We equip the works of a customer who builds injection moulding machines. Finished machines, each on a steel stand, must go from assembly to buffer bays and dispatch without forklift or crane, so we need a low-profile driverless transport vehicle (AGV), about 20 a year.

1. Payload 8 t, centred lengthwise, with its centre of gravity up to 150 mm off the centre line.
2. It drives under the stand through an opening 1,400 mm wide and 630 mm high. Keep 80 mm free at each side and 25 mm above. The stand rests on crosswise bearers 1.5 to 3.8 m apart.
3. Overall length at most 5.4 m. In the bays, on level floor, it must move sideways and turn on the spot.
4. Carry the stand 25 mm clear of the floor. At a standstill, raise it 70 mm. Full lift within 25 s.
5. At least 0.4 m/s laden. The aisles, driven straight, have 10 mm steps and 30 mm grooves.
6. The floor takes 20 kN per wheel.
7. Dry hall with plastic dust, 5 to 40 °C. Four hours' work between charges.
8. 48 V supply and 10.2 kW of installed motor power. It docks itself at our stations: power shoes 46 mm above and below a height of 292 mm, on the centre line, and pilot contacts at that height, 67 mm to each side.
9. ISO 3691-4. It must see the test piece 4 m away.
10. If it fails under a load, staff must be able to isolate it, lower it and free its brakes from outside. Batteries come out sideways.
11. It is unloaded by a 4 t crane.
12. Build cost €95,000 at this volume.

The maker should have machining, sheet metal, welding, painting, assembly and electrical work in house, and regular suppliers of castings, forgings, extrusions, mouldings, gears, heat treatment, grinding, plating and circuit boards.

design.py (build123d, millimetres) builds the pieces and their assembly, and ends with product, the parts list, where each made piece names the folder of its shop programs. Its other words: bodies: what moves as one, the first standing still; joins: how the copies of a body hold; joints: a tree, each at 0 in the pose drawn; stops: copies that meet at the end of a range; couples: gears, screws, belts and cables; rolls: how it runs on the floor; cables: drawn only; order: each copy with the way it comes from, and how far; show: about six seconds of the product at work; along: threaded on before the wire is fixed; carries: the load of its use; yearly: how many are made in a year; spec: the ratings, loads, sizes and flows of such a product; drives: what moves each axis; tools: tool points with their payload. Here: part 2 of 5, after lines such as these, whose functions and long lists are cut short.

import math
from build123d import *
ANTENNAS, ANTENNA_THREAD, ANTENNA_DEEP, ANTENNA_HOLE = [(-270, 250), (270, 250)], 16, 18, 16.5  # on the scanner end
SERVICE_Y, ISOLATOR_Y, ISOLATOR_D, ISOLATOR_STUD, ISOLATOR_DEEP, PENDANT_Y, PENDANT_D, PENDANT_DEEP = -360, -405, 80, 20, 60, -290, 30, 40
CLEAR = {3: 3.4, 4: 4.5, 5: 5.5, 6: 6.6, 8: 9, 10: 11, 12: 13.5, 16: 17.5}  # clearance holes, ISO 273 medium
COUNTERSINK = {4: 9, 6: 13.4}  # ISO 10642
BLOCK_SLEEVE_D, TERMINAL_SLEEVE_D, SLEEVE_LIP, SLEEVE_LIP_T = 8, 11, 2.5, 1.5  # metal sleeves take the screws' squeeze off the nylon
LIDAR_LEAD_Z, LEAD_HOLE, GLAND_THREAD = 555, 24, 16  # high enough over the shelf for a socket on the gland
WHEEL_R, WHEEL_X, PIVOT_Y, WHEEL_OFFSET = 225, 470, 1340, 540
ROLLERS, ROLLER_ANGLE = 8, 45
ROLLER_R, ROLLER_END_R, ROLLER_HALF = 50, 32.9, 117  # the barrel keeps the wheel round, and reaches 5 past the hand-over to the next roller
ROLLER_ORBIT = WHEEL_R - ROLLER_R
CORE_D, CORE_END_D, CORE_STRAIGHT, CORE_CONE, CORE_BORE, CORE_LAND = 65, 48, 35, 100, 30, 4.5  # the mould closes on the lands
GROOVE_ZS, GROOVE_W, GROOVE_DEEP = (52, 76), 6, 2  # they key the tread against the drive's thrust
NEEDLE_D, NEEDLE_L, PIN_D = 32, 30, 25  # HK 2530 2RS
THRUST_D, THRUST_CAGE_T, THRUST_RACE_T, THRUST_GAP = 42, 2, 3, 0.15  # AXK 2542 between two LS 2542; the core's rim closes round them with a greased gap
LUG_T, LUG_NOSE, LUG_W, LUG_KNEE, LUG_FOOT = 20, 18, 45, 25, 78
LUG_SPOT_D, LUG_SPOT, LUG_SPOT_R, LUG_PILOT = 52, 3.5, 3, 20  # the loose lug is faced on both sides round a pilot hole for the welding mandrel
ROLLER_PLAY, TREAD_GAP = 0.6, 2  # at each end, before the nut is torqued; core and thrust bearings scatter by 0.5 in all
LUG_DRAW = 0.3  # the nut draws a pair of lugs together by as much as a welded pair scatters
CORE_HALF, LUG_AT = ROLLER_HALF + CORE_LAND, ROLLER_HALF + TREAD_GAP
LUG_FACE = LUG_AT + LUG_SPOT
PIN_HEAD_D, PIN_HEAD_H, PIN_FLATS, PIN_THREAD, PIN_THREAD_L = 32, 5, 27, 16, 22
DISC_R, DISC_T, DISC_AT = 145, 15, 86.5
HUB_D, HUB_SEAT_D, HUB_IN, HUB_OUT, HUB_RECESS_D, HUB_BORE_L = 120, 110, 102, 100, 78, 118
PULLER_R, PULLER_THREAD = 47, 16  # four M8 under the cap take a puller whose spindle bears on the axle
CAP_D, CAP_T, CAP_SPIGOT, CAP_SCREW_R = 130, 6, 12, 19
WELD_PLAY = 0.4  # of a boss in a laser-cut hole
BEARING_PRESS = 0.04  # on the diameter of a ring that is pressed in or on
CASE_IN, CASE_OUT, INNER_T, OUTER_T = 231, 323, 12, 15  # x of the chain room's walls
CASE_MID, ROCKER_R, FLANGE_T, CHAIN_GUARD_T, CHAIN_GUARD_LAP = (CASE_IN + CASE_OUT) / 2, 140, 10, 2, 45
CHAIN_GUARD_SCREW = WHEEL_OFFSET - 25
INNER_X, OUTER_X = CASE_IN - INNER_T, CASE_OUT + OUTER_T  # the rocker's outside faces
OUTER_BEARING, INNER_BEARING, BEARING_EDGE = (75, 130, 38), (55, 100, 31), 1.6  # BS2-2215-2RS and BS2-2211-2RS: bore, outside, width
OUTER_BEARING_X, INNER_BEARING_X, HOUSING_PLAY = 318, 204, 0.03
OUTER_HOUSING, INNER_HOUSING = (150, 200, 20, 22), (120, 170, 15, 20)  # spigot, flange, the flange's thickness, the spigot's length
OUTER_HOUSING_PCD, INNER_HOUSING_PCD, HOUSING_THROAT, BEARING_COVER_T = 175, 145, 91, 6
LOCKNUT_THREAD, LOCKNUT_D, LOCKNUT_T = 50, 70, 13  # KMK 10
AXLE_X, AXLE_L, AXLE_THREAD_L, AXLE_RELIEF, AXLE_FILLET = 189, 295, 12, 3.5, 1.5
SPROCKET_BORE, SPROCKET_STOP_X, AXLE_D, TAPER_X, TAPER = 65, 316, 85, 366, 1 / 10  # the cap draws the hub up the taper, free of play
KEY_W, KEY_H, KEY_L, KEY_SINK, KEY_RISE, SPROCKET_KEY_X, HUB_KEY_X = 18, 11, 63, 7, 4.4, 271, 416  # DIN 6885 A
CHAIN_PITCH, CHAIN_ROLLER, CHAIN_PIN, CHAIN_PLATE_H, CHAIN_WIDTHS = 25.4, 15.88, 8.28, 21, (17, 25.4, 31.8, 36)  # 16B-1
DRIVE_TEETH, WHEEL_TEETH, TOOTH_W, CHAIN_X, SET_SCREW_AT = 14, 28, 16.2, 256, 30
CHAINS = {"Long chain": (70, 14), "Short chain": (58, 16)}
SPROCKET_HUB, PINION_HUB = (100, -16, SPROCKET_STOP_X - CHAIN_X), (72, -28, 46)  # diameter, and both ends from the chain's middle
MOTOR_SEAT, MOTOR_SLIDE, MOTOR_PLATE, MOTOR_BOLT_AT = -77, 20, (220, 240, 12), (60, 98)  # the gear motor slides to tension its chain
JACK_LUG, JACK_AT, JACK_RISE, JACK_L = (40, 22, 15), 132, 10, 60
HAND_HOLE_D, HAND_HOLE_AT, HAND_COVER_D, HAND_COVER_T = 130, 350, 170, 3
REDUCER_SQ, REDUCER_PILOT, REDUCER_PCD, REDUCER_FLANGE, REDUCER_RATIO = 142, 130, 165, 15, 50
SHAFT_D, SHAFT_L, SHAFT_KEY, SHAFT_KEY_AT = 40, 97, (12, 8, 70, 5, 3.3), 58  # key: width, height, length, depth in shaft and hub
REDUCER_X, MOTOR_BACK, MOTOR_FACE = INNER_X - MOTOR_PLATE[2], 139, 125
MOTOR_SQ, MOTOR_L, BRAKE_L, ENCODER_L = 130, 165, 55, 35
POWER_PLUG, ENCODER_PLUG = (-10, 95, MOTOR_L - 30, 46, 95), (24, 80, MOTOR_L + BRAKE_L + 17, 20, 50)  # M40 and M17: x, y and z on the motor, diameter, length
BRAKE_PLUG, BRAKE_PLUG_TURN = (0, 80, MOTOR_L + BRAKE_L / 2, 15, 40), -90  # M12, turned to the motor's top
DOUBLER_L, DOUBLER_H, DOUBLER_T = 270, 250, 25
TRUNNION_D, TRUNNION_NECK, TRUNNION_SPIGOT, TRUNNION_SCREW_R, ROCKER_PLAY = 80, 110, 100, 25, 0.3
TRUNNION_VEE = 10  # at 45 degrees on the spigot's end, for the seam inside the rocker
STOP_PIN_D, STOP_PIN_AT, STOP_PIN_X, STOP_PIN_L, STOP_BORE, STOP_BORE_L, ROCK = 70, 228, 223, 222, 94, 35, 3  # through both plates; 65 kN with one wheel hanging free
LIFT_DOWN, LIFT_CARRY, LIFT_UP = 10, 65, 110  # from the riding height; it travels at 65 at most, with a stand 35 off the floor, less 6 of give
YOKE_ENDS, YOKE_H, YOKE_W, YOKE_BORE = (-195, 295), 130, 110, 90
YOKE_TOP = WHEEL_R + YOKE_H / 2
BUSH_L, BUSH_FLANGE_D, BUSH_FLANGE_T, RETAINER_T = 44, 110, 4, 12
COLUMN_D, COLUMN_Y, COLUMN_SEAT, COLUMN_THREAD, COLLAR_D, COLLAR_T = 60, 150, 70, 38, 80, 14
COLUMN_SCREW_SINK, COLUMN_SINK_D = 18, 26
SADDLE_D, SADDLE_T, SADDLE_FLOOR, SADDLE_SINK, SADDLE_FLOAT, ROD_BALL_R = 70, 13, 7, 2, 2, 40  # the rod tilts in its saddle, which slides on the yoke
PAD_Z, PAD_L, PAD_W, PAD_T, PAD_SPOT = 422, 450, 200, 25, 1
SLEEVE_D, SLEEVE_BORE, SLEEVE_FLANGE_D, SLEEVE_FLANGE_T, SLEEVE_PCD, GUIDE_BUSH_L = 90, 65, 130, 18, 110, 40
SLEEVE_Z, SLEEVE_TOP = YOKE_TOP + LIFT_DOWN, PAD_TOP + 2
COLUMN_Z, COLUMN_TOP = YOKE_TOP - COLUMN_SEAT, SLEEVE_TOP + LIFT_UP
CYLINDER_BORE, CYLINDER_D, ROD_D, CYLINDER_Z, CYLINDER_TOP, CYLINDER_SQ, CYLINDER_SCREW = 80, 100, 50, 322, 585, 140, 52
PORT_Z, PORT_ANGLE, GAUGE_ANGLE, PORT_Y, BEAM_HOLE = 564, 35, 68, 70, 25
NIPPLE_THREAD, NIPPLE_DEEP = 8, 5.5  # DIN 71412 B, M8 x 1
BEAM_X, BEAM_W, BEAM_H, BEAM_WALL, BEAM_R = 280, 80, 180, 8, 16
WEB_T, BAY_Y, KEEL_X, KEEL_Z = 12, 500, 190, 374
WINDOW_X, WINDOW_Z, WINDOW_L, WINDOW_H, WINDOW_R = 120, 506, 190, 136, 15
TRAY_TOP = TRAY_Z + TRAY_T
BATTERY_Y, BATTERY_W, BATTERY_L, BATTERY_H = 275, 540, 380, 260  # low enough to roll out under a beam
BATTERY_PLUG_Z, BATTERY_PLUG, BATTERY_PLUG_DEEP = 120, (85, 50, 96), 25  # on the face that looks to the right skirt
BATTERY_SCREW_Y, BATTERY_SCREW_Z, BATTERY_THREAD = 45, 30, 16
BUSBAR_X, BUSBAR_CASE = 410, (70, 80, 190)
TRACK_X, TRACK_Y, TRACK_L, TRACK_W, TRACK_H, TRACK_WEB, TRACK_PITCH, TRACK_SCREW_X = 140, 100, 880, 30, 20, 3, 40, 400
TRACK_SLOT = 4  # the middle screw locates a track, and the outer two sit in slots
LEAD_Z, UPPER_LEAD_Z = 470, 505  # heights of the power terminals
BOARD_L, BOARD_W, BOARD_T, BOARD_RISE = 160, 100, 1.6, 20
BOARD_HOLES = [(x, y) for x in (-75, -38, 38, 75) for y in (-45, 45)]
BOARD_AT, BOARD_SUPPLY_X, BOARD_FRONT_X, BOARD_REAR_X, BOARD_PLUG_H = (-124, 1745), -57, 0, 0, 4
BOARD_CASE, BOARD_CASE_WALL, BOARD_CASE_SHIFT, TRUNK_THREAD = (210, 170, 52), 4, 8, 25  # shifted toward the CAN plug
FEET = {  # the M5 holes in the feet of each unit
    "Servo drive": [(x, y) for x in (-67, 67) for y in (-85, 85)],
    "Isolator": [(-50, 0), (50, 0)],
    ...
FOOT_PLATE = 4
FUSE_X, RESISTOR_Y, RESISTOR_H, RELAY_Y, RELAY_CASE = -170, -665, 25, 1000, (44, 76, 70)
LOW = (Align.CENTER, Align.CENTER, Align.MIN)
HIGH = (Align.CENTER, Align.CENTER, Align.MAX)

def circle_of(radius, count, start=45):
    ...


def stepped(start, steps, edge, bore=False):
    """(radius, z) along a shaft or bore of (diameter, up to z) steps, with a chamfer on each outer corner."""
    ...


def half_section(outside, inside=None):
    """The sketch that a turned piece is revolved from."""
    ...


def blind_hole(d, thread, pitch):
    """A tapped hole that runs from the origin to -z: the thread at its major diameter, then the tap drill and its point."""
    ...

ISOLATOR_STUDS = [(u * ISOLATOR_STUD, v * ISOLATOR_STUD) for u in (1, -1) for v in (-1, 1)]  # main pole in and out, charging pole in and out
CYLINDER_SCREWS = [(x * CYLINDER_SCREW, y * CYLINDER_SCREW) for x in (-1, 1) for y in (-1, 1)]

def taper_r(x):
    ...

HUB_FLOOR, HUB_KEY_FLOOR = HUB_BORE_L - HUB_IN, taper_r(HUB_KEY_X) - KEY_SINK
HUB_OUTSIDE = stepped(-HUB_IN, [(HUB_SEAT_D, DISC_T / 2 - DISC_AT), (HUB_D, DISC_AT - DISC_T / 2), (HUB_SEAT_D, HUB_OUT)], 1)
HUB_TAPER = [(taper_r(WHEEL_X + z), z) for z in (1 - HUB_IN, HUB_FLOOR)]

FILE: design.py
HUB_INSIDE = [(HUB_TAPER[0][0] + 1, -HUB_IN), *HUB_TAPER, (HUB_RECESS_D / 2, HUB_FLOOR), (HUB_RECESS_D / 2, HUB_OUT - 1), (HUB_RECESS_D / 2 + 1, HUB_OUT)]
PULLER_SCREWS = circle_of(PULLER_R, 4)


def make_wheel_hub():
    """The taper is ground after the discs are welded on, with fillets of throat 4 inside and 3 outside."""
    with BuildPart() as hub:
        revolve(half_section(HUB_OUTSIDE, HUB_INSIDE), Axis.Z)
        with Locations((0, 0, -HUB_IN)):
            Box(HUB_KEY_FLOOR + KEY_SINK + KEY_RISE, KEY_W, HUB_IN + HUB_OUT, align=(Align.MIN, Align.CENTER, Align.MIN), mode=Mode.SUBTRACT)
        with Locations(*[(x, y, HUB_OUT) for x, y in PULLER_SCREWS]):
            add(blind_hole(8, PULLER_THREAD, 1.25), mode=Mode.SUBTRACT)
    return hub.part


def make_cheek_disc():
    """Each lug stands aslant on the floor of a notch, and the vees beside it are welded full. Turned over, the disc serves the other hand."""
    slant = math.radians(ROLLER_ANGLE)
    near = (LUG_AT - (DISC_AT + DISC_T / 2) * math.cos(slant)) / math.sin(slant) - WELD_PLAY / 2
    far = (LUG_AT + LUG_T) * math.sin(slant) + LUG_W / 2 * math.cos(slant) + WELD_PLAY / 2
    with BuildPart() as disc:
        with BuildSketch():
            Circle(DISC_R)
            Circle((HUB_SEAT_D + WELD_PLAY) / 2, mode=Mode.SUBTRACT)
            with PolarLocations(LUG_FOOT, ROLLERS):
                with Locations((0, -far)):
                    Rectangle(DISC_R - LUG_FOOT, far - near, align=Align.MIN, mode=Mode.SUBTRACT)
        extrude(amount=DISC_T / 2, both=True)
    return disc.part


def make_roller_lug():
    """Broad at its foot for the roller's thrust, and slim at its nose to stay off the floor."""
    foot = LUG_FOOT - ROLLER_ORBIT
    flank = math.atan2(LUG_W / 2, -LUG_KNEE) - math.acos(LUG_NOSE / math.hypot(LUG_KNEE, LUG_W / 2))
    x, y = LUG_NOSE * math.cos(flank), LUG_NOSE * math.sin(flank)
    with BuildPart() as spot:
        Cylinder(LUG_SPOT_D / 2, 2 * LUG_SPOT)
        fillet(spot.edges().filter_by(GeomType.CIRCLE), LUG_SPOT_R)
    with BuildPart() as lug:
        with BuildSketch():
            with BuildLine():
                Polyline((x, y), (-LUG_KNEE, LUG_W / 2), (foot, LUG_W / 2), (foot, -LUG_W / 2), (-LUG_KNEE, -LUG_W / 2), (x, -y))
                ThreePointArc((x, -y), (LUG_NOSE, 0), (x, y))
            make_face()
        extrude(amount=LUG_T)
        with Locations((0, 0, 0), (0, 0, LUG_T)):
            add(spot.part, mode=Mode.SUBTRACT)
        Hole(PIN_D / 2)
    return lug.part


def core_r(z):
    return (CORE_D - (CORE_D - CORE_END_D) * (abs(z) - CORE_STRAIGHT) / (CORE_CONE - CORE_STRAIGHT)) / 2


def both_ends(profile):
    return [(r, -z) for r, z in profile[::-1]] + profile


GROOVES = [(core_r(z + GROOVE_W) - GROOVE_DEEP, z, z + GROOVE_W) for z in GROOVE_ZS]  # floor radius, from, to
CORE_BED = [(CORE_D / 2, CORE_STRAIGHT), *(p for r, a, b in GROOVES for p in ((core_r(a), a), (r, a), (r, b), (core_r(b), b))),
            (CORE_END_D / 2, CORE_CONE), (CORE_END_D / 2, ROLLER_HALF)]
CORE_OUTSIDE = both_ends(CORE_BED[:-1] + [(CORE_END_D / 2, CORE_HALF - 0.5), (CORE_END_D / 2 - 0.5, CORE_HALF)])
THRUST_SEAT, THRUST_FLOOR = THRUST_D + 2 * THRUST_GAP, LUG_FACE - ROLLER_PLAY - 2 * THRUST_RACE_T - THRUST_CAGE_T
NEEDLE_SEAT, NEEDLE_FLOOR = NEEDLE_D - BEARING_PRESS, THRUST_FLOOR - NEEDLE_L - 0.5
CORE_INSIDE = stepped(-CORE_HALF, [(THRUST_SEAT, -THRUST_FLOOR), (NEEDLE_SEAT, -NEEDLE_FLOOR), (CORE_BORE, NEEDLE_FLOOR), (NEEDLE_SEAT, THRUST_FLOOR), (THRUST_SEAT, CORE_HALF)], 0.5, bore=True)


def make_roller_core():
    with BuildPart() as core:
        revolve(half_section(CORE_OUTSIDE, CORE_INSIDE), Axis.Z)
    return core.part


def make_roller_tread():
    """Polyurethane elastomer of 92 Shore A, bonded to the primed core."""
    with BuildPart() as tread:
        with BuildSketch(Plane.XZ):
            with BuildLine():
                ThreePointArc((ROLLER_END_R, -ROLLER_HALF), (ROLLER_R, 0), (ROLLER_END_R, ROLLER_HALF))
                Polyline((ROLLER_END_R, -ROLLER_HALF), *both_ends(CORE_BED), (ROLLER_END_R, ROLLER_HALF))
            make_face()
        revolve(axis=Axis.Z)
    return tread.part


# The pin is pressed into the lug under its head. The nut draws the other lug in until it seats on the pin's shoulder: so the pin ties both lugs, and its length sets the roller's end play.
PIN_HALF, PIN_FIT, PIN_RELIEF = LUG_AT + LUG_T - LUG_SPOT, PIN_D - 0.04, 3
PIN_SHOULDER = PIN_HALF - LUG_DRAW
PIN_SEATS = [(PIN_D + BEARING_PRESS, -LUG_FACE - 0.5), (PIN_FIT, PIN_SHOULDER)]
PIN_OUTSIDE = stepped(-PIN_HALF - PIN_HEAD_H, [(PIN_HEAD_D, -PIN_HALF), *PIN_SEATS, (PIN_THREAD - 2.5, PIN_SHOULDER + PIN_RELIEF), (PIN_THREAD, PIN_HALF + PIN_THREAD_L)], 0.8)


def make_roller_pin():
    with BuildPart() as pin:
        revolve(half_section(PIN_OUTSIDE), Axis.Z)
        with Locations(*[(s * (PIN_FLATS + 10) / 2, 0, -PIN_HALF) for s in (-1, 1)]):
            Box(10, PIN_HEAD_D, PIN_HEAD_H, align=HIGH, mode=Mode.SUBTRACT)  # spanner flats
    return pin.part


CAP_SCREWS = circle_of(CAP_SCREW_R, 4)
CAP_OUTSIDE = stepped(-CAP_SPIGOT, [(HUB_RECESS_D - 0.1, 0), (CAP_D, CAP_T)], 1)


def make_hub_cap():
    with BuildPart() as cap:
        revolve(half_section(CAP_OUTSIDE), Axis.Z)
        with Locations(*CAP_SCREWS):
            Hole(CLEAR[8] / 2)
    return cap.part


# ================================================================ rocker
REDUCER_SCREWS = circle_of(REDUCER_PCD / 2, 4)
OUTER_HOUSING_SCREWS, INNER_HOUSING_SCREWS = circle_of(OUTER_HOUSING_PCD / 2, 6, 0), circle_of(INNER_HOUSING_PCD / 2, 4)
MOTOR_BOLTS = [(sx * MOTOR_BOLT_AT[0], sy * MOTOR_BOLT_AT[1]) for sx in (-1, 1) for sy in (-1, 1)]
HAND_COVER_SCREWS = circle_of((HAND_HOLE_D + HAND_COVER_D) / 4, 3, 90)
OUTER_PLATE_TAPS = [(s * WHEEL_OFFSET + x, y, 12) for s in (-1, 1) for x, y in OUTER_HOUSING_SCREWS]
INNER_PLATE_TAPS = [(s * at + x, y, d) for at, points, d in ((WHEEL_OFFSET, INNER_HOUSING_SCREWS, 12), (HAND_HOLE_AT, HAND_COVER_SCREWS, 6)) for s in (-1, 1) for x, y in points]
INNER_PLATE_TAPS += [(MOTOR_SEAT + x, y, 12) for x, y in MOTOR_BOLTS]


def make_rocker_plate(t, openings, spigot, taps):
    with BuildPart() as plate:
        with BuildSketch():
            SlotCenterToCenter(2 * WHEEL_OFFSET, 2 * ROCKER_R)
            add(openings, mode=Mode.SUBTRACT)
        extrude(amount=t)
        with Locations((-WHEEL_OFFSET, 0), (WHEEL_OFFSET, 0)):
            Hole((spigot + WELD_PLAY) / 2)
        with Locations((STOP_PIN_AT, 0)):
            Hole((STOP_PIN_D + WELD_PLAY) / 2)
        for x, y, d in taps:
            with Locations((x, y)):
                Hole(d / 2)
    return plate.part


def make_outer_rocker_plate():
    with BuildSketch() as opening:
        Circle((TRUNNION_SPIGOT + WELD_PLAY) / 2)
    return make_rocker_plate(OUTER_T, opening.sketch, OUTER_HOUSING[0], OUTER_PLATE_TAPS)


def make_inner_rocker_plate():
    with BuildSketch() as openings:
        with Locations((MOTOR_SEAT, 0)):
            SlotCenterToCenter(2 * MOTOR_SLIDE, REDUCER_PILOT + 2)  # the drive sprocket passes through
        with Locations((-HAND_HOLE_AT, 0), (HAND_HOLE_AT, 0)):
            Circle(HAND_HOLE_D / 2)  # to lay the chain on, close it and grease it
    return make_rocker_plate(INNER_T, openings.sketch, INNER_HOUSING[0], INNER_PLATE_TAPS)


def make_motor_plate():
    """Carries the gear motor, and shuts the rocker's window at any setting."""
    with BuildPart() as plate:
        with BuildSketch():
            RectangleRounded(*MOTOR_PLATE[:2], 10)
            with Locations(*MOTOR_BOLTS):
                SlotCenterToCenter(2 * MOTOR_SLIDE, CLEAR[12], mode=Mode.SUBTRACT)
        extrude(amount=MOTOR_PLATE[2])
        Hole((REDUCER_PILOT + WELD_PLAY) / 2)
        with Locations(*REDUCER_SCREWS):
            Hole(10 / 2)
    return plate.part


def make_jack_lug():
    """The origin is on the jack screw's axis."""
    with BuildPart() as lug:
        with Locations((0, -JACK_RISE)):
            Box(*JACK_LUG, align=(Align.CENTER, Align.MIN, Align.MIN))
        Hole(10 / 2)
    return lug.part


def make_hand_cover():
    with BuildPart() as cover:
        Cylinder(HAND_COVER_D / 2, HAND_COVER_T, align=LOW)
        with Locations(*HAND_COVER_SCREWS):
            Hole(CLEAR[6] / 2)
    return cover.part


FLANGE_TAPS = [(-CHAIN_GUARD_SCREW, 0), (CHAIN_GUARD_SCREW, 0)]


def make_rocker_flange():
    with BuildPart() as flange:
        Box(2 * WHEEL_OFFSET, CASE_OUT - CASE_IN, FLANGE_T, align=LOW)
        with Locations(*FLANGE_TAPS):
            Hole(6 / 2)
    return flange.part


def make_doubler():
    with BuildPart() as doubler:
        with BuildSketch():
            RectangleRounded(DOUBLER_L, DOUBLER_H, 40)
        extrude(amount=DOUBLER_T)
        Hole((TRUNNION_SPIGOT + WELD_PLAY) / 2)
    return doubler.part


JOURNAL_X = WHEEL_X - YOKE_W / 2 - BUSH_FLANGE_T - ROCKER_PLAY / 2
TRUNNION_L = 2 * WHEEL_X - JOURNAL_X - CASE_OUT
TRUNNION_STEPS = [(TRUNNION_SPIGOT, OUTER_T + DOUBLER_T), (TRUNNION_NECK, JOURNAL_X - CASE_OUT), (TRUNNION_D - 0.16, TRUNNION_L)]  # the bushes close in by 0.07 when pressed
TRUNNION_OUTSIDE = [(TRUNNION_SPIGOT / 2 - TRUNNION_VEE, 0), (TRUNNION_SPIGOT / 2, TRUNNION_VEE)] + stepped(0, TRUNNION_STEPS, 1)[2:]
TRUNNION_SCREWS, TRUNNION_THREAD = circle_of(TRUNNION_SCREW_R, 3, 90), 22


def make_trunnion():
    """A fillet of throat 10 joins its neck to the doubler; the vee between its spigot and the rocker's plate is welded full."""
    with BuildPart() as trunnion:
        revolve(half_section(TRUNNION_OUTSIDE), Axis.Z)
        with Locations(*[(x, y, TRUNNION_L) for x, y in TRUNNION_SCREWS]):
            add(blind_hole(10, TRUNNION_THREAD, 1.5), mode=Mode.SUBTRACT)
    return trunnion.part


RETAINER_OUTSIDE = stepped(0, [(BUSH_FLANGE_D, RETAINER_T)], 1)


def make_trunnion_cap():
    with BuildPart() as cap:
        revolve(half_section(RETAINER_OUTSIDE), Axis.Z)
        with Locations(*TRUNNION_SCREWS):
            Hole(CLEAR[10] / 2)
    return cap.part


STOP_PIN_OUTSIDE = stepped(0, [(STOP_PIN_D, STOP_PIN_L)], 1)


def make_stop_pin():
    with BuildPart() as pin:
        revolve(half_section(STOP_PIN_OUTSIDE), Axis.Z)
    return pin.part


def housing_outside(spigot, flange, flange_t, spigot_l):
    """The face that bears on the rocker's plate is z = 0."""
    return stepped(-spigot_l, [(spigot, 0), (flange, flange_t)], 1)


OUTER_HOUSING_INSIDE = stepped(-OUTER_HOUSING[3], [(OUTER_BEARING[1] + HOUSING_PLAY, OUTER_HOUSING[2])], 1, bore=True)
INNER_HOUSING_INSIDE = stepped(-INNER_HOUSING[3], [(HOUSING_THROAT, INNER_HOUSING[2] - INNER_BEARING[2]), (INNER_BEARING[1] + HOUSING_PLAY, INNER_HOUSING[2])], 1, bore=True)


def make_housing(sizes, inside, screws):
    with BuildPart() as housing:
        revolve(half_section(housing_outside(*sizes), inside), Axis.Z)
        with Locations(*screws):
            Hole(CLEAR[12] / 2)
    return housing.part


def make_inner_housing():
    return make_housing(INNER_HOUSING, INNER_HOUSING_INSIDE, INNER_HOUSING_SCREWS)


def make_outer_housing():
    return make_housing(OUTER_HOUSING, OUTER_HOUSING_INSIDE, OUTER_HOUSING_SCREWS)


def make_bearing_cover():
    """Holds the inner bearing's outer ring against the housing's shoulder."""
    with BuildPart() as cover:
        Cylinder(INNER_HOUSING[1] / 2, BEARING_COVER_T, align=LOW)
        Hole(HOUSING_THROAT / 2)
        with Locations(*INNER_HOUSING_SCREWS):
            Hole(CLEAR[12] / 2)
    return cover.part


CHAIN_GUARD_R, CHAIN_GUARD_W = ROCKER_R + 0.1, OUTER_X - INNER_X


def make_chain_guard():
    """Closes one end of the rocker; the origin is on the axle, at the guard's inner edge."""
    with BuildPart() as guard:
        with BuildSketch():
            with Locations((-CHAIN_GUARD_R, 0)):
                SlotCenterToCenter(2 * CHAIN_GUARD_R, 2 * (CHAIN_GUARD_R + CHAIN_GUARD_T))
                SlotCenterToCenter(2 * CHAIN_GUARD_R, 2 * CHAIN_GUARD_R, mode=Mode.SUBTRACT)
            with Locations((-CHAIN_GUARD_LAP, 0)):
                Rectangle(4 * ROCKER_R, 4 * ROCKER_R, align=(Align.MAX, Align.CENTER), mode=Mode.SUBTRACT)
        extrude(amount=CHAIN_GUARD_W)
        with Locations(Location((CHAIN_GUARD_SCREW - WHEEL_OFFSET, 0, CASE_MID - INNER_X), (90, 0, 0))):
            Hole(CLEAR[6] / 2)
    return guard.part


# From the nut outward: the inner bearing's seat, the sprocket's, the outer bearing's, the collar and the wheel's taper.
# Both bearings are pressed on. Laden, the outer one's shoulder sees 75 MPa of rotating bending and the sprocket's 100.
AXLE_SEATS = [(INNER_BEARING[0] + BEARING_PRESS, INNER_BEARING_X + INNER_BEARING[2] - AXLE_X), (SPROCKET_BORE - 0.03, SPROCKET_STOP_X - AXLE_X),
              (OUTER_BEARING[0] + BEARING_PRESS, OUTER_BEARING_X + OUTER_BEARING[2] - AXLE_X)]
AXLE_TAPER = [(AXLE_D / 2, TAPER_X - AXLE_X), (taper_r(AXLE_X + AXLE_L - 1), AXLE_L - 1), (taper_r(AXLE_X + AXLE_L - 1) - 1, AXLE_L)]
AXLE_OUTSIDE = stepped(0, [(LOCKNUT_THREAD, AXLE_THREAD_L), (LOCKNUT_THREAD - 2.5, AXLE_THREAD_L + AXLE_RELIEF), *AXLE_SEATS, (AXLE_D, AXLE_L)], 1)[:-2] + AXLE_TAPER
AXLE_KEYWAYS = {SPROCKET_KEY_X: SPROCKET_BORE / 2 - KEY_SINK, HUB_KEY_X: HUB_KEY_FLOOR}  # the floor of each, from the axis
AXLE_THREAD = 22


def make_axle():
    with BuildPart() as axle:
        revolve(half_section(AXLE_OUTSIDE), Axis.Z)
        rings = axle.edges().filter_by(GeomType.CIRCLE)
        fillet([e for e in rings for d, z in AXLE_SEATS if math.dist((2 * e.radius, e.arc_center.Z), (d, z)) < 1e-3], AXLE_FILLET)
        for x, floor in AXLE_KEYWAYS.items():
            with BuildSketch(Plane.YZ.offset(floor)):
                with Locations((0, x - AXLE_X)):
                    SlotOverall(KEY_L, KEY_W, rotation=90)
            extrude(amount=KEY_H, mode=Mode.SUBTRACT)
        with Locations(*[(x, y, AXLE_L) for x, y in CAP_SCREWS]):
            add(blind_hole(8, AXLE_THREAD, 1.25), mode=Mode.SUBTRACT)
    return axle.part


# ================================================================ lift
SADDLE_SEAT_D, SADDLE_Z = SADDLE_D + 2 * SADDLE_FLOAT, YOKE_TOP - SADDLE_SINK

def make_yoke():
    """x along the rocker, y up, z along the trunnion."""
    with BuildPart() as yoke:
        with Locations((YOKE_ENDS[0], 0)):
            Box(YOKE_ENDS[1] - YOKE_ENDS[0], YOKE_H, YOKE_W, align=(Align.MIN, Align.CENTER, Align.CENTER))
        Hole(YOKE_BORE / 2)
        with Locations(*[Location((s * COLUMN_Y, YOKE_H / 2, 0), (-90, 0, 0)) for s in (-1, 1)]):
            Hole(COLUMN_D / 2, COLUMN_SEAT)
        chamfer(yoke.edges().filter_by(GeomType.CIRCLE).filter_by(lambda e: e.arc_center.Y > -1), 1)
        with Locations(*[Location((s * COLUMN_Y, -YOKE_H / 2, 0), (90, 0, 0)) for s in (-1, 1)]):
            CounterBoreHole(CLEAR[16] / 2, COLUMN_SINK_D / 2, COLUMN_SCREW_SINK)
        with Locations(Location((0, YOKE_H / 2, 0), (-90, 0, 0))):
            Hole(SADDLE_SEAT_D / 2, SADDLE_SINK)
        with Locations((STOP_PIN_AT, 0, -YOKE_W / 2)):
            Hole(STOP_BORE / 2, STOP_BORE_L)
        with Locations(Location((0, -YOKE_H / 2, 0), (90, 0, 0))):
            Hole(NIPPLE_THREAD / 2, YOKE_H / 2)  # grease goes in between the bushes
    return yoke.part


BUSH_OUTSIDE = stepped(-BUSH_L, [(YOKE_BORE + 0.08, 0), (BUSH_FLANGE_D, BUSH_FLANGE_T)], 0.8)
BUSH_INSIDE = stepped(-BUSH_L, [(TRUNNION_D, BUSH_FLANGE_T)], 1, bore=True)


def make_trunnion_bush():
    with BuildPart() as bush:
        revolve(half_section(BUSH_OUTSIDE, BUSH_INSIDE), Axis.Z)
    return bush.part


COLUMN_L, COLUMN_FIT = COLUMN_TOP - COLUMN_Z, COLUMN_D - 0.06


def make_guide_column():
    with BuildPart() as column:
        Cylinder(COLUMN_FIT / 2, COLUMN_L, align=LOW)
        chamfer(column.edges().filter_by(GeomType.CIRCLE), 0.5)
        with Locations(Location((0, 0, COLUMN_L)), Location((0, 0, 0), (180, 0, 0))):
            add(blind_hole(16, COLUMN_THREAD, 2), mode=Mode.SUBTRACT)
    return column.part


COLLAR_OUTSIDE, COLLAR_INSIDE = stepped(0, [(COLLAR_D, COLLAR_T)], 1), [(CLEAR[16] / 2, 0), (CLEAR[16] / 2, COLLAR_T)]


def make_stop_collar():
    with BuildPart() as collar:
        revolve(half_section(COLLAR_OUTSIDE, COLLAR_INSIDE), Axis.Z)
    return collar.part


SLEEVE_OUTSIDE = stepped(SLEEVE_Z - PAD_Z, [(SLEEVE_D, -SLEEVE_FLANGE_T), (SLEEVE_FLANGE_D, 0), (SLEEVE_D - 0.06, SLEEVE_TOP - PAD_Z)], 1)
SLEEVE_INSIDE = stepped(SLEEVE_Z - PAD_Z, [(SLEEVE_BORE, SLEEVE_TOP - PAD_Z)], 1, bore=True)


def make_guide_sleeve():
    """The flange's seat is z = 0."""
    with BuildPart() as sleeve:
        revolve(half_section(SLEEVE_OUTSIDE, SLEEVE_INSIDE), Axis.Z)
        with PolarLocations(SLEEVE_PCD / 2, 4, 45):
            Hole(CLEAR[10] / 2)
    return sleeve.part


def make_lift_board():
    with BuildPart() as board:
        Box(BOARD_L, BOARD_W, BOARD_T, align=LOW)
        with Locations(*BOARD_HOLES):
            Hole(3.2 / 2)
    return board.part


# ================================================================ bought: fasteners
def make_screw(d, length, head, key, socket_top, socket_depth):
    """head: (radius, z) from the shank up."""
    lead = min(0.12 * d, 0.6)
    with BuildPart() as screw:
        revolve(half_section([(d / 2 - lead, -length), (d / 2, lead - length), *head]), Axis.Z)
        with BuildSketch(Plane.XY.offset(socket_top)):
            RegularPolygon(key / 2, 6, major_radius=False)
        extrude(amount=-socket_depth, mode=Mode.SUBTRACT)
    return screw.part


def make_cap_screw(d, length):  # ISO 4762
    head, key = {3: (5.5, 2.5), 5: (8.5, 4), 6: (10, 5), 8: (13, 6), 10: (16, 8), 12: (18, 10), 16: (24, 14)}[d]
    return make_screw(d, length, [(d / 2, 0), (head / 2, 0), (head / 2, 0.9 * d), (head / 2 - 0.1 * d, d)], key, d, 0.55 * d)


def make_button_screw(length):  # ISO 7380 M6
    return make_screw(6, length, [(3, 0), (5.25, 0), (5.25, 0.5), (4.5, 1.7), (2.5, 3.3)], 4, 3.3, 2.1)


def make_countersunk_screw(d, length):  # ISO 10642
    return make_screw(d, length, [(d / 2, (d - COUNTERSINK[d]) / 2), (COUNTERSINK[d] / 2, 0)], {4: 2.5, 6: 4}[d], 0, 0.4 * d)


def make_set_screw(d, length):  # ISO 4026
    return make_screw(d, length, [(d / 2, 0)], d / 2, 0, 0.45 * d)


def make_hex_bolt(d, length, flats, head):  # ISO 4017
    with BuildPart() as bolt:
        Cylinder(d / 2, length, align=HIGH)
        chamfer(bolt.edges().sort_by(Axis.Z)[0], 0.6)
        with BuildSketch():
            RegularPolygon(flats / 2, 6, major_radius=False)
        extrude(amount=head)
    return bolt.part


def make_hex_nut(d, flats, height):
    corner = flats / math.sqrt(3)
    with BuildPart() as nut:
        with BuildSketch():
            RegularPolygon(flats / 2, 6, major_radius=False)
        extrude(amount=height)
        revolve(half_section([(flats / 2 - 0.2, 0), (corner + 0.5, 0.15 * height), (corner + 0.5, 0.85 * height), (flats / 2 - 0.2, height)], [(d / 2, 0), (d / 2, height)]), Axis.Z, mode=Mode.INTERSECT)
    return nut.part


PIN_NUT_FLANGE, PIN_NUT_HEX, PIN_NUT_H = 34.5, 14, 19


def make_pin_nut():  # DIN 6926
    with BuildPart() as nut:
        add(make_hex_nut(PIN_THREAD, 24, PIN_NUT_HEX))
        revolve(half_section([(PIN_NUT_FLANGE / 2, 0), (PIN_NUT_FLANGE / 2, 2.4), (11, 4.5), (11, PIN_NUT_H)]), Axis.Z)
        fillet(nut.edges().group_by(Axis.Z)[-1], 2)
        Hole(PIN_THREAD / 2)
    return nut.part


def make_grease_nipple():
    with BuildPart() as nipple:
        Cylinder(NIPPLE_THREAD / 2, NIPPLE_DEEP, align=HIGH)
        with BuildSketch():
            RegularPolygon(9 / 2, 6, major_radius=False, rotation=30)
        extrude(amount=8)
        with BuildPart(mode=Mode.PRIVATE) as head:
            revolve(half_section([(3, 0), (3, 5), (2.45, 6.4), (2.45, 7.8), (3.25, 8.8), (3.25, 9.9), (1.6, 12.5)]), Axis.Z)
        with Locations(Location((0, 0, 4.5), (0, 45, 0))):
            add(head.part)
    return nipple.part


def make_grommet():
    """The beam's outer face is z = 0."""
    r, bore = BEAM_HOLE / 2, 8.5
    with BuildPart() as grommet:
        revolve(half_section([(r - 1, -BEAM_WALL - 3), (r + 1, -BEAM_WALL), (r, -BEAM_WALL), (r, 0), (r + 4, 0), (r + 4, 2), (r + 3, 3)], [(bore, -BEAM_WALL - 3), (bore, 3)]), Axis.Z)
    return grommet.part


def make_edge_trim():
    """A rubber channel round a cable way; the web's middle is z = 0."""
    with BuildPart() as trim:
        with BuildSketch():
            way_out = RectangleRounded(WINDOW_L, WINDOW_H, WINDOW_R)
        extrude(amount=WEB_T / 2, both=True)
        with BuildSketch(Plane.XY.offset(WEB_T / 2), Plane.XY.offset(-WEB_T / 2 - 2)):
            offset(way_out, 8)
        extrude(amount=2)
        with BuildSketch():
            offset(way_out, -2.5)
        extrude(amount=WEB_T, both=True, mode=Mode.SUBTRACT)
    return trim.part


def make_limiter(bore, d, length):
    """A flanged sleeve; the screw's head bears on z = 0."""
    with BuildPart() as sleeve:
        revolve(half_section(stepped(-length, [(d, -SLEEVE_LIP_T), (d + 2 * SLEEVE_LIP, 0)], 0.3), [(bore / 2, -length), (bore / 2, 0)]), Axis.Z)
    return sleeve.part


WASHER = (13, 24, 2.5)  # ISO 7089 M12


def make_key(width, height, length):  # DIN 6885 A; it lies along z and stands on x = 0
    with BuildPart() as key:
        with BuildSketch(Plane.YZ):
            SlotOverall(length, width, rotation=90)
        extrude(amount=height)
    return key.part


# ================================================================ bought: bearings and seals
def make_ring(bore, outside, length, edge=0.5):
    with BuildPart() as ring:
        revolve(half_section(stepped(0, [(outside, length)], edge), stepped(0, [(bore, length)], edge, bore=True)), Axis.Z)
    return ring.part


def make_roller_bearing():
    # A drawn cup with its needles and both seals, as one piece
    return make_ring(PIN_D, NEEDLE_D, NEEDLE_L)


def make_thrust_bearing():
    # The needle cage between its two races, as one piece
    return make_ring(PIN_D + 0.1, THRUST_D, 2 * THRUST_RACE_T + THRUST_CAGE_T, 0.3)


def make_bearing_ring(bore, outside, width, inner):
    """A ring of a sealed spherical roller bearing; one face is z = 0."""
    # The inner ring has the rollers as their envelope, the outer ring has its seals
    race, rib, seal = 0.45 * outside - 0.04 * inner, bore / 2 + 6, 3
    rim = math.sqrt(race ** 2 - (width / 2 - seal - inner) ** 2)
    low, high = seal + inner, width - seal - inner
    lip = rib + 0.1 * (not inner)
    back = stepped(0, [(bore, width)], BEARING_EDGE, bore=True) if inner else stepped(0, [(outside, width)], 1)
    with BuildPart() as ring:
        with BuildSketch(Plane.XZ):
            with BuildLine():
                Polyline((rim, low), (lip, low), (lip, 0), *back, (lip, width), (lip, high), (rim, high))
                ThreePointArc((rim, high), (race, width / 2), (rim, low))
            make_face()
        revolve(axis=Axis.Z)
    return ring.part


def make_axle_nut():
    with BuildPart() as nut:
        revolve(half_section(stepped(0, [(LOCKNUT_D, LOCKNUT_T)], 1.5), [(LOCKNUT_THREAD / 2, 0), (LOCKNUT_THREAD / 2, LOCKNUT_T)]), Axis.Z)
        with PolarLocations(LOCKNUT_D / 2, 4):
            Box(5, 6, 3 * LOCKNUT_T, mode=Mode.SUBTRACT)
    return nut.part


# ================================================================ bought: chain drive
def pitch_radius(teeth):
    return CHAIN_PITCH / 2 / math.sin(math.pi / teeth)


def make_sprocket(teeth, hub, bore, key_w, key_rise):
    """Teeth to ISO 606, about z = 0; the keyway and its set screw point along +x."""
    p, seat, (hub_d, start, end) = pitch_radius(teeth), 0.505 * CHAIN_ROLLER, hub
    with BuildPart() as sprocket:
        with BuildSketch():
            Circle(p + 5.5)
            Circle(hub_d / 2 - 1, mode=Mode.SUBTRACT)
            with PolarLocations(p, teeth):
                Circle(seat, mode=Mode.SUBTRACT)
                Polygon((-0.55 * seat, -0.835 * seat), (9, -2 * seat), (9, 2 * seat), (-0.55 * seat, 0.835 * seat), align=None, mode=Mode.SUBTRACT)
        extrude(amount=TOOTH_W / 2, both=True)
        revolve(half_section(stepped(start, [(hub_d, end)], 1), stepped(start, [(bore, end)], 2, bore=True)), Axis.Z)
        with Locations((0, 0, start)):
            Box(bore / 2 + key_rise, key_w, end - start, align=(Align.MIN, Align.CENTER, Align.MIN), mode=Mode.SUBTRACT)
        with Locations((0, 0, SET_SCREW_AT)):
            Cylinder(10 / 2, hub_d / 2, rotation=(0, 90, 0), align=LOW, mode=Mode.SUBTRACT)
    return sprocket.part


def make_wheel_sprocket():
    return make_sprocket(WHEEL_TEETH, SPROCKET_HUB, SPROCKET_BORE, KEY_W, KEY_RISE)


def make_drive_sprocket():
    return make_sprocket(DRIVE_TEETH, PINION_HUB, SHAFT_D, SHAFT_KEY[0], SHAFT_KEY[4])


def chain_run(chain):
    """The upper half's pins on each sprocket, the pitches of the strand between them, and the distance between the sprockets."""
    links, wrap = CHAINS[chain]
    large = [Vector(p) for p in circle_of(pitch_radius(WHEEL_TEETH), WHEEL_TEETH, 0)[:wrap // 2 + 1]]
    small = [Vector(p) for p in circle_of(pitch_radius(DRIVE_TEETH), DRIVE_TEETH, 0)[DRIVE_TEETH // 4 + 1:DRIVE_TEETH // 2 + 1]]
    straight, offset = links // 2 + 2 - len(large) - len(small), large[-1] - small[0]
    return large, small, straight, math.sqrt((straight * CHAIN_PITCH) ** 2 - offset.Y ** 2) - offset.X


def chain_pins(chain):
    """From the wheel sprocket on +x over the top to the drive sprocket at the origin, and the same way back below."""
    large, small, straight, centres = chain_run(chain)
    large = [p + Vector(centres, 0) for p in large]
    upper = large + [large[-1] + (small[0] - large[-1]) * (k / straight) for k in range(1, straight)] + small
    return upper + [Vector(p.X, -p.Y) for p in upper[-2:0:-1]]


def make_chain(name):
    pins = chain_pins(name)
    links = [Location((a + b) / 2, math.degrees(math.atan2(b.Y - a.Y, b.X - a.X))) for a, b in zip(pins, pins[1:] + pins[:1])]
    room, inner, outer, pin_length = CHAIN_WIDTHS
    with BuildPart() as chain:
        for d, length in ((CHAIN_ROLLER, room), (CHAIN_PIN, pin_length)):
            with BuildSketch(Plane.XY.offset(-length / 2)):
                with Locations(*pins):
                    Circle(d / 2)
            extrude(amount=length)
        for some, start, end in ((links[::2], room / 2, inner / 2), (links[1::2], inner / 2 + 0.2, outer / 2)):
            with BuildSketch(Plane.XY.offset(start), Plane.XY.offset(-end)):
                with Locations(*some):
                    SlotCenterToCenter(CHAIN_PITCH, CHAIN_PLATE_H)
            extrude(amount=end - start)
    return chain.part


# ================================================================ bought: gear motor
CROWN_R, PINION_R = 50, 11


def make_reducer_housing():
    """The flange's face is z = 0, the output points to +z and the motor to +x."""
    side = Plane.YZ.shift_origin((0, 0, -MOTOR_BACK))
    with BuildPart() as housing:
        with BuildSketch():
            RectangleRounded(REDUCER_SQ, REDUCER_SQ, 10)
        extrude(amount=-REDUCER_FLANGE)
        Cylinder(REDUCER_PILOT / 2, 10, align=LOW)
        Cylinder(REDUCER_PILOT / 2, MOTOR_BACK + MOTOR_SQ / 2, align=HIGH)
        with BuildSketch(side):
            Circle(50)
        extrude(amount=MOTOR_FACE)
        with BuildSketch(side.offset(MOTOR_FACE)):
            RectangleRounded(MOTOR_SQ, MOTOR_SQ, 10)
        extrude(amount=-20)
        with Locations(*REDUCER_SCREWS):
            Hole(CLEAR[10] / 2, REDUCER_FLANGE + 1)
        with Locations((0, 0, 10)):
            Hole(SHAFT_D / 2 + 0.03, MOTOR_BACK + 10)
        with Locations((0, 0, -MOTOR_BACK - 34.1)):
            Cylinder(CROWN_R + 1, 34.1, align=LOW, mode=Mode.SUBTRACT)
        with BuildSketch(side):
            Circle(11.1)
        extrude(amount=MOTOR_FACE, mode=Mode.SUBTRACT)
    return housing.part


def make_reducer_shaft():
    width, height, length, sink, _ = SHAFT_KEY
    crown = [(CROWN_R, -MOTOR_BACK - 34), (CROWN_R, -MOTOR_BACK - PINION_R - 0.2), (SHAFT_D / 2, -MOTOR_BACK - PINION_R - 0.2)]
    with BuildPart() as shaft:
        revolve(half_section([*crown, (SHAFT_D / 2, SHAFT_L - 1), (SHAFT_D / 2 - 1, SHAFT_L)]), Axis.Z)
        with BuildSketch(Plane.YZ.offset(SHAFT_D / 2 - sink)):
            with Locations((0, SHAFT_KEY_AT)):
                SlotOverall(length, width, rotation=90)
        extrude(amount=height, mode=Mode.SUBTRACT)
    return shaft.part


def motor_section():
    with BuildSketch(mode=Mode.PRIVATE) as section:
        Rectangle(MOTOR_SQ, MOTOR_SQ)
        chamfer(section.vertices(), 30)
    return section.sketch


def plug(x, y, z, d, length):
    """A right-angle connector on the motor's side that points to the flange."""
    with BuildPart(mode=Mode.PRIVATE) as connector:
        with Locations((x, MOTOR_SQ / 2 - 8, z)):
            Box(d + 2, y + d / 2 + 9 - MOTOR_SQ / 2, d + 2, align=(Align.CENTER, Align.MIN, Align.CENTER))
        with Locations((x, y, z)):
            Cylinder(d / 2, length, align=HIGH)
    return connector.part


def make_motor_stator():
    """The flange's face is z = 0; y points to the vehicle's middle."""
    with BuildPart() as stator:
        with BuildSketch():
            RectangleRounded(MOTOR_SQ, MOTOR_SQ, 10)
        extrude(amount=12)
        extrude(motor_section(), MOTOR_L)
        add(plug(*POWER_PLUG))
        Hole(11.03)
        with Locations((0, 0, 25)):
            Cylinder(36, MOTOR_L - 50, align=LOW, mode=Mode.SUBTRACT)
    return stator.part


def make_motor_rotor():
    with BuildPart() as rotor:
        revolve(half_section(stepped(SHAFT_D / 2 + 1 - MOTOR_FACE, [(22, 26), (70, MOTOR_L - 26), (22, MOTOR_L + BRAKE_L + 15)], 0.5)), Axis.Z)
    return rotor.part


def make_motor_brake():
    with BuildPart() as brake:
        extrude(Plane.XY.offset(MOTOR_L) * motor_section(), BRAKE_L)
        add(plug(*BRAKE_PLUG), rotation=(0, 0, BRAKE_PLUG_TURN))
        with Locations((0, 0, MOTOR_L)):
            Hole(11.1)
    return brake.part


def make_motor_encoder():
    with BuildPart() as encoder:
        extrude(Plane.XY.offset(MOTOR_L + BRAKE_L) * motor_section(), ENCODER_L)
        fillet(encoder.edges().group_by(Axis.Z)[-1], 3)
        add(plug(*ENCODER_PLUG))
        with Locations((0, 0, MOTOR_L + BRAKE_L)):
            Hole(11.1, 17)
    return encoder.part


# ================================================================ bought: hydraulics
GLAND_TOP, PISTON_Z, PISTON_T, CYLINDER_FLANGE_T, PORT_THREAD, SENSOR_THREAD = 388, 500, 40, 18, 16.66, 12
GAUGE_THREAD, GAUGE_DEEP, GAUGE_L = 13.16, 12, 48  # the pressure sensor, G1/4


def cylinder_port(angle):
    """On the cylinder's head, z outward; the angle runs from -x toward +y."""
    return Rot(0, 0, -angle) * Location((-CYLINDER_D / 2, 0, PORT_Z), (0, -90, 0))


def make_cylinder_barrel():
    """Drawn at its height in the vehicle. The G3/8 port and the stroke sensor's socket look to -x, the G1/4 gauge port more to -y."""
    head = PISTON_Z + PISTON_T + LIFT_DOWN + 2
    with BuildPart() as barrel:
        revolve(half_section(stepped(CYLINDER_Z, [(CYLINDER_D, CYLINDER_TOP)], 2),
                             [(ROD_D / 2 + 0.03, CYLINDER_Z), (ROD_D / 2 + 0.03, GLAND_TOP), (CYLINDER_BORE / 2, GLAND_TOP), (CYLINDER_BORE / 2, head), (0, head), (0, CYLINDER_TOP)]), Axis.Z)
        with BuildSketch(Plane.XY.offset(PAD_Z)):
            RectangleRounded(CYLINDER_SQ, CYLINDER_SQ, 15)
            Circle(CYLINDER_BORE / 2 + 5, mode=Mode.SUBTRACT)
            with Locations(*CYLINDER_SCREWS):
                Circle(CLEAR[10] / 2, mode=Mode.SUBTRACT)
        extrude(amount=-CYLINDER_FLANGE_T)
        for angle, d, depth in ((PORT_ANGLE, PORT_THREAD, CYLINDER_D / 2), (-PORT_ANGLE, SENSOR_THREAD, 12), (-GAUGE_ANGLE, GAUGE_THREAD, GAUGE_DEEP + 3), (-GAUGE_ANGLE, 4, CYLINDER_D / 2 - 2)):
            with Locations(cylinder_port(angle)):
                Hole(d / 2, depth)
        with Locations((0, 0, head)):
            Cylinder(4, PORT_Z - head, align=LOW, mode=Mode.SUBTRACT)
    return barrel.part


ROD_BALL_Z = SADDLE_Z + SADDLE_FLOOR + ROD_BALL_R  # the centre of the rod's round end


def make_cylinder_rod():
    """It only pushes: the columns guide the yoke, and their collars carry it when the vehicle is hoisted."""
    with BuildPart() as rod:
        with BuildSketch(Plane.XZ):
            with BuildLine():
                end = CenterArc((0, ROD_BALL_Z), ROD_BALL_R, -90, math.degrees(math.asin(ROD_D / 2 / ROD_BALL_R)))
                Polyline(end @ 1, (ROD_D / 2, PISTON_Z), *stepped(PISTON_Z, [(CYLINDER_BORE - 0.06, PISTON_Z + PISTON_T)], 0.5), (0, PISTON_Z + PISTON_T), end @ 0)
            make_face()
        revolve(axis=Axis.Z)
    return rod.part


def make_rod_saddle():
    """Its seat and its sole are lined with PTFE."""
    with BuildPart() as saddle:
        revolve(half_section(stepped(SADDLE_Z, [(SADDLE_D, SADDLE_Z + SADDLE_T)], 0.5)), Axis.Z)
        with Locations((0, 0, ROD_BALL_Z)):
            Sphere(ROD_BALL_R + 0.02, mode=Mode.SUBTRACT)
    return saddle.part


def make_pressure_sensor():
    """It screws in along -z; the M12 plug is on its end."""
    with BuildPart() as sensor:
        revolve(half_section(stepped(-GAUGE_DEEP, [(GAUGE_THREAD, 0), (18, GAUGE_L - 18), (14, GAUGE_L)], 1)), Axis.Z)
        with BuildSketch():
            RegularPolygon(19 / 2, 6, major_radius=False)
        extrude(amount=10)
    return sensor.part


FITTING_L = 32


def make_port_fitting(thread, deep, flats, body):
    """A hose's union or a sensor's plug; it screws in along -z."""
    with BuildPart() as fitting:
        revolve(half_section([(thread / 2 - 1, -deep), (thread / 2, 1 - deep), (thread / 2, 0), (body / 2, 0), (body / 2, FITTING_L - 1), (body / 2 - 1, FITTING_L)]), Axis.Z)
        with BuildSketch():
            RegularPolygon(flats / 2, 6, major_radius=False)
        extrude(amount=10)
        Hole(thread / 5)
    return fitting.part


def foot_plate(unit, length, width):
    with BuildPart(mode=Mode.PRIVATE) as plate:
        with BuildSketch():
            RectangleRounded(length, width, 5)
            with Locations(*FEET[unit]):
                Circle(CLEAR[5] / 2, mode=Mode.SUBTRACT)
        extrude(amount=FOOT_PLATE)
    return plate.part


PACK_AXIS, VALVE_XS, PACK_BLOCK, PACK_W, PACK_MOTOR_L, PACK_TANK_L = 78, (-45, -15, 15, 45), 150, 140, 200, 220
ACCUMULATOR_PORTS, ACCUMULATOR_THREAD, ACCUMULATOR_DEEP = [(y, z) for z in (48, 116) for y in (-35, 35)], 14, 12


def make_hydraulic_pack():
    """Tank to -y, valve block in the middle, motor to +y; the four ports look over the motor."""
    with BuildPart() as pack:
        add(foot_plate("Hydraulic pack", 190, PACK_BLOCK))
        Box(PACK_W, PACK_BLOCK, 152, align=LOW)
        with BuildSketch(Plane.XZ.offset(PACK_BLOCK / 2)):
            with Locations((0, PACK_AXIS)):
                RectangleRounded(138, 140, 10)
        extrude(amount=PACK_TANK_L)
        with Locations(Location((0, PACK_BLOCK / 2, 62), (-90, 0, 0))):
            Cylinder(56, PACK_MOTOR_L, align=LOW)
        fillet(pack.edges().filter_by(GeomType.CIRCLE).sort_by(Axis.Y)[-1], 12)
        with Locations(*[Location((PACK_W / 2, y, z), (0, 90, 0)) for y in (-25, 25) for z in (65, 115)]):
            Cylinder(19, 48, align=LOW)  # coils of the lowering valves
        with Locations(*[Location((x, PACK_BLOCK / 2, PORT_Z - TRAY_TOP), (-90, 0, 0)) for x in VALVE_XS]):
            Cylinder(10, 15, align=LOW)
        with Locations((-75, 170, 62)):
            Box(50, 60, 60)  # starter relay
        with Locations((0, -240, PACK_AXIS + 60)):
            Cylinder(18, 18, align=LOW)  # filler and breather
        with Locations(*[Location((-PACK_W / 2, y, z), (0, -90, 0)) for y, z in ACCUMULATOR_PORTS]):
            Hole(ACCUMULATOR_THREAD / 2, ACCUMULATOR_DEEP + 3)
    return pack.part


def make_accumulator():
    """It screws in along -z."""
    with BuildPart() as accumulator:
        revolve(half_section([(ACCUMULATOR_THREAD / 2 - 1, -ACCUMULATOR_DEEP), (ACCUMULATOR_THREAD / 2, 1 - ACCUMULATOR_DEEP), (ACCUMULATOR_THREAD / 2, 0), (10, 0), (10, 18)]), Axis.Z)
        with BuildSketch():
            RegularPolygon(22 / 2, 6, major_radius=False)
        extrude(amount=12)
        with BuildPart(mode=Mode.PRIVATE) as shell:
            with Locations((0, 0, 16)):
                Cylinder(32, 66, align=LOW)
            fillet(shell.edges().filter_by(GeomType.CIRCLE), 20)
        add(shell.part)
    return accumulator.part


# ================================================================ bought: electrics
BATTERY_TAPS = [(s * BATTERY_SCREW_Y, BATTERY_SCREW_Z) for s in (-1, 1)]
BATTERY_NOSE = (BATTERY_PLUG[1] - 10, BATTERY_PLUG[2] - 10)


def make_battery():
    """The socket and the holder's screws are on its +x face."""
    face = Plane.YZ.offset(BATTERY_W / 2)
    with BuildPart() as battery:
        with BuildSketch():
            RectangleRounded(BATTERY_W, BATTERY_L, 10)
        extrude(amount=BATTERY_H)
        chamfer(battery.edges().group_by(Axis.Z)[-1], 4)
        with BuildSketch(face):
            with Locations((0, BATTERY_PLUG_Z)):
                RectangleRounded(BATTERY_NOSE[0] + 0.4, BATTERY_NOSE[1] + 0.4, 5)
        extrude(amount=-BATTERY_PLUG_DEEP - 1, mode=Mode.SUBTRACT)
        with Locations(*[Location(face) * Pos(y, z) for y, z in BATTERY_TAPS]):
            Hole(8 / 2, BATTERY_THREAD)
        with Locations(*[(s * BATTERY_W / 2, 0, BATTERY_H - 50) for s in (-1, 1)]):
            Box(50, 160, 40, mode=Mode.SUBTRACT)  # grips
    return battery.part


def make_battery_plug():
    """It seats on the pack's face at x = 0."""
    with BuildPart() as connector:
        with BuildSketch(Plane.YZ):
            RectangleRounded(*BATTERY_PLUG[1:], 8)
        extrude(amount=BATTERY_PLUG[0])
        with BuildSketch(Plane.YZ):
            RectangleRounded(*BATTERY_NOSE, 5)
        extrude(amount=-BATTERY_PLUG_DEEP)
        chamfer(connector.edges().group_by(Axis.X)[0], 1)
        with Locations(*[(BATTERY_PLUG[0] / 2, s * BATTERY_PLUG[1] / 2, 0) for s in (-1, 1)]):
            Box(40, 8, 60, mode=Mode.SUBTRACT)  # grips
    return connector.part


def make_roller_track():
    # The rollers turn in their channel; drawn as one piece
    roller = TRACK_H - TRACK_WEB - 1
    with BuildPart() as track:
        Box(TRACK_L, TRACK_W, TRACK_H - 3, align=LOW)
        with Locations((0, 0, TRACK_WEB)):
            Box(TRACK_L, TRACK_W - 2 * TRACK_WEB, TRACK_H, align=LOW, mode=Mode.SUBTRACT)
        with Locations((0, 0, TRACK_H - roller / 2)):
            with GridLocations(TRACK_PITCH, 0, TRACK_L // TRACK_PITCH, 1):
                Cylinder(roller / 2, TRACK_W - 2 * TRACK_WEB, rotation=(90, 0, 0))
        Hole(CLEAR[5] / 2)
        with BuildSketch():
            with Locations((-TRACK_SCREW_X, 0), (TRACK_SCREW_X, 0)):
                SlotCenterToCenter(TRACK_SLOT, CLEAR[5])
        extrude(amount=TRACK_WEB, mode=Mode.SUBTRACT)
    return track.part


def make_finned_unit(unit, foot, case, fins, sockets):
    """A case on a foot plate, with fins along y; sockets: (x, y, z) of a plug and its size."""
    with BuildPart() as box:
        add(foot_plate(unit, *foot))
        Box(*case, align=LOW)
        if fins:
            with Locations((0, 0, case[2])):
                with GridLocations((case[0] - 4) / (fins - 1), 0, fins, 1):
                    Box(3, case[1] - 10, 12, align=LOW)
        for at, size in sockets:
            with Locations(at):
                Box(*size)
    return box.part


LEAD_H, UPPER_LEAD_H = LEAD_Z - TRAY_TOP, UPPER_LEAD_Z - TRAY_TOP
DRIVE_L = 200  # over the terminals


def make_servo_drive():
    return make_finned_unit("Servo drive", (150, 190), (116, 180, 58), 11, [((0, 0, LEAD_H), (104, DRIVE_L, 24))])


def make_isolator():
    """Its flange lies on the service panel at z = 0; the handle is in front, the shrouded studs are behind."""
    with BuildPart() as switch:
        add(foot_plate("Isolator", 116, 92))
        Cylinder(ISOLATOR_D / 2, ISOLATOR_DEEP - 15, align=HIGH)
        with Locations(*ISOLATOR_STUDS):
            Cylinder(11, ISOLATOR_DEEP, align=HIGH)
        Cylinder(30, 14, align=LOW)
        Box(12, 60, 36, align=LOW)  # handle
        with Locations(Location((0, 20, 27), (0, 90, 0))):
            Hole(7 / 2)  # for a padlock
    return switch.part


def make_service_socket():
    with BuildPart() as socket:
        add(foot_plate("Service socket", 44, 72))
        revolve(half_section(stepped(-PENDANT_DEEP, [(PENDANT_D, 0), (36, 26)], 1)), Axis.Z)  # with its cap on
    return socket.part


def make_battery_busbar():
    return make_finned_unit("Battery busbar", (BUSBAR_CASE[0], 130), BUSBAR_CASE, 0, [])


def make_brake_relay():
    return make_finned_unit("Brake relay", (RELAY_CASE[0], 110), RELAY_CASE, 0, [])


def make_precharge_resistor():
    return make_finned_unit("Precharge resistor", (100, 26), (70, 26, RESISTOR_H), 0, [])


def make_main_fuse():
    return make_finned_unit("Main fuse", (90, 76), (90, 40, 56), 0, [])


def make_contactor():
    with BuildPart() as contactor:
        add(foot_plate("Contactor", 40, 90))
        Cylinder(26, 68, align=LOW)
        fillet(contactor.edges().group_by(Axis.Z)[-1], 4)
        with Locations((0, 0, LEAD_H)):
            Box(60, 20, 20)  # main terminals
    return contactor.part


def make_distribution_block():
    return make_finned_unit("Distribution block", (200, 90), (160, 90, 92), 0, [((0, 0, LEAD_H), (164, 94, 22)), ((0, 0, UPPER_LEAD_H), (164, 94, 22))])


def make_converter():
    return make_finned_unit("Converter", (240, 115), (196, 115, 54), 17, [((0, 0, LEAD_H), (200, 60, 18))])


BOX_CASE, BOX_REACH, SOCKET_XS, SOCKET_ZS = (128, 104, 108), 62, (-48, -16, 16, 48), (28, 58, 88)


def make_junction_box():
    with BuildPart() as box:
        add(make_finned_unit("Junction box", (70, 160), BOX_CASE, 0, []))
        with Locations(*[Location((x, 0, z), (90, 0, 0)) for x in SOCKET_XS for z in SOCKET_ZS]):
            Cylinder(11, 2 * BOX_REACH)  # M20 cable glands, twelve at each end
    return box.part


BOARD_PLUG_Z, BOARD_THREAD, LID_PILLAR, LID_THREAD = BOARD_RISE + BOARD_T + BOARD_PLUG_H, 9, 8, 10
BOARD_BOSSES = [(x - BOARD_CASE_SHIFT, y) for x, y in BOARD_HOLES]
LID_SCREWS = [(s * (BOARD_CASE[0] / 2 - LID_PILLAR), k * (BOARD_CASE[1] / 2 - LID_PILLAR)) for s in (-1, 1) for k in (-1, 1)]
CASE_GLANDS = [  # thread, and the seat of each gland, z outward: rear trunk, front trunk, supply, CAN
    *((d, Location((x - BOARD_CASE_SHIFT, s * BOARD_CASE[1] / 2, BOARD_PLUG_Z), (-90 * s, 0, 0)))
      for d, x, s in ((TRUNK_THREAD, BOARD_REAR_X, -1), (TRUNK_THREAD, BOARD_FRONT_X, 1), (GLAND_THREAD, BOARD_SUPPLY_X, 1))),
    (GLAND_THREAD, Location((BOARD_CASE[0] / 2, 0, BOARD_PLUG_Z), (0, 90, 0))),
]


def make_board_case():
    """Its feet are outside and its bosses blind, so that no screw breaks the seal."""
    length, width, height = BOARD_CASE
    with BuildPart() as case:
        with BuildSketch():
            RectangleRounded(length, width, LID_PILLAR)
        extrude(amount=height)
        with BuildSketch(Plane.XY.offset(BOARD_CASE_WALL)):
            Rectangle(length - 2 * BOARD_CASE_WALL, width - 2 * BOARD_CASE_WALL)
            with Locations(*LID_SCREWS):
                RectangleRounded(2 * LID_PILLAR + 4, 2 * LID_PILLAR + 4, 5, mode=Mode.SUBTRACT)
        extrude(amount=height, mode=Mode.SUBTRACT)
        with BuildSketch():
            with Locations(*FEET["Board case"]):
                RectangleRounded(20, 28, 4)
                Circle(CLEAR[5] / 2, mode=Mode.SUBTRACT)
        extrude(amount=FOOT_PLATE)
        with Locations(*BOARD_BOSSES):
            Cylinder(3.5, BOARD_RISE, align=LOW)
        for d, deep, z, points in ((3, BOARD_THREAD, BOARD_RISE, BOARD_BOSSES), (5, LID_THREAD, height, LID_SCREWS)):
            with Locations(*[(x, y, z) for x, y in points]):
                Hole(d / 2, deep)
        for d, seat in CASE_GLANDS:
            with Locations(seat):
                Hole(d / 2, BOARD_CASE_WALL + 1)
    return case.part


def make_board_case_lid():
    # Its gasket is foamed into a groove; drawn as one piece
    with BuildPart() as lid:
        with BuildSketch():
            RectangleRounded(*BOARD_CASE[:2], LID_PILLAR)
        extrude(amount=BOARD_CASE_WALL)
        chamfer(lid.edges().group_by(Axis.Z)[-1], 1)
        with Locations(*LID_SCREWS):
            Hole(CLEAR[5] / 2)
    return lid.part


def make_computer():
    return make_finned_unit("Computer", (200, 140), (160, 140, 62), 15, [((0, 0, LEAD_H), (150, 146, 30))])


def make_safety_controller():
    return make_finned_unit("Safety controller", (160, 100), (116, 100, 95), 0, [((0, 0, 60), (120, 106, 50))])


def make_radio():
    return make_finned_unit("Radio", (130, 80), (86, 80, 55), 9, [((0, 0, LEAD_H), (90, 84, 18))])


def make_antenna():
    """A low dome outside the steel; it seats on the panel at z = 0."""
    with BuildPart() as antenna:
        revolve(half_section([(ANTENNA_THREAD / 2 - 1, -ANTENNA_DEEP), (ANTENNA_THREAD / 2, 1 - ANTENNA_DEEP), (ANTENNA_THREAD / 2, 0), (25, 0), (25, 20)]), Axis.Z)
        fillet(antenna.edges().group_by(Axis.Z)[-1], 8)
    return antenna.part


def make_sounder():
    with BuildPart() as sounder:
        add(foot_plate("Sounder", 90, 30))
        Cylinder(26, 50, align=LOW)
        with Locations((0, 0, 50)):
            Cone(8, 20, 15, align=HIGH, mode=Mode.SUBTRACT)
    return sounder.part
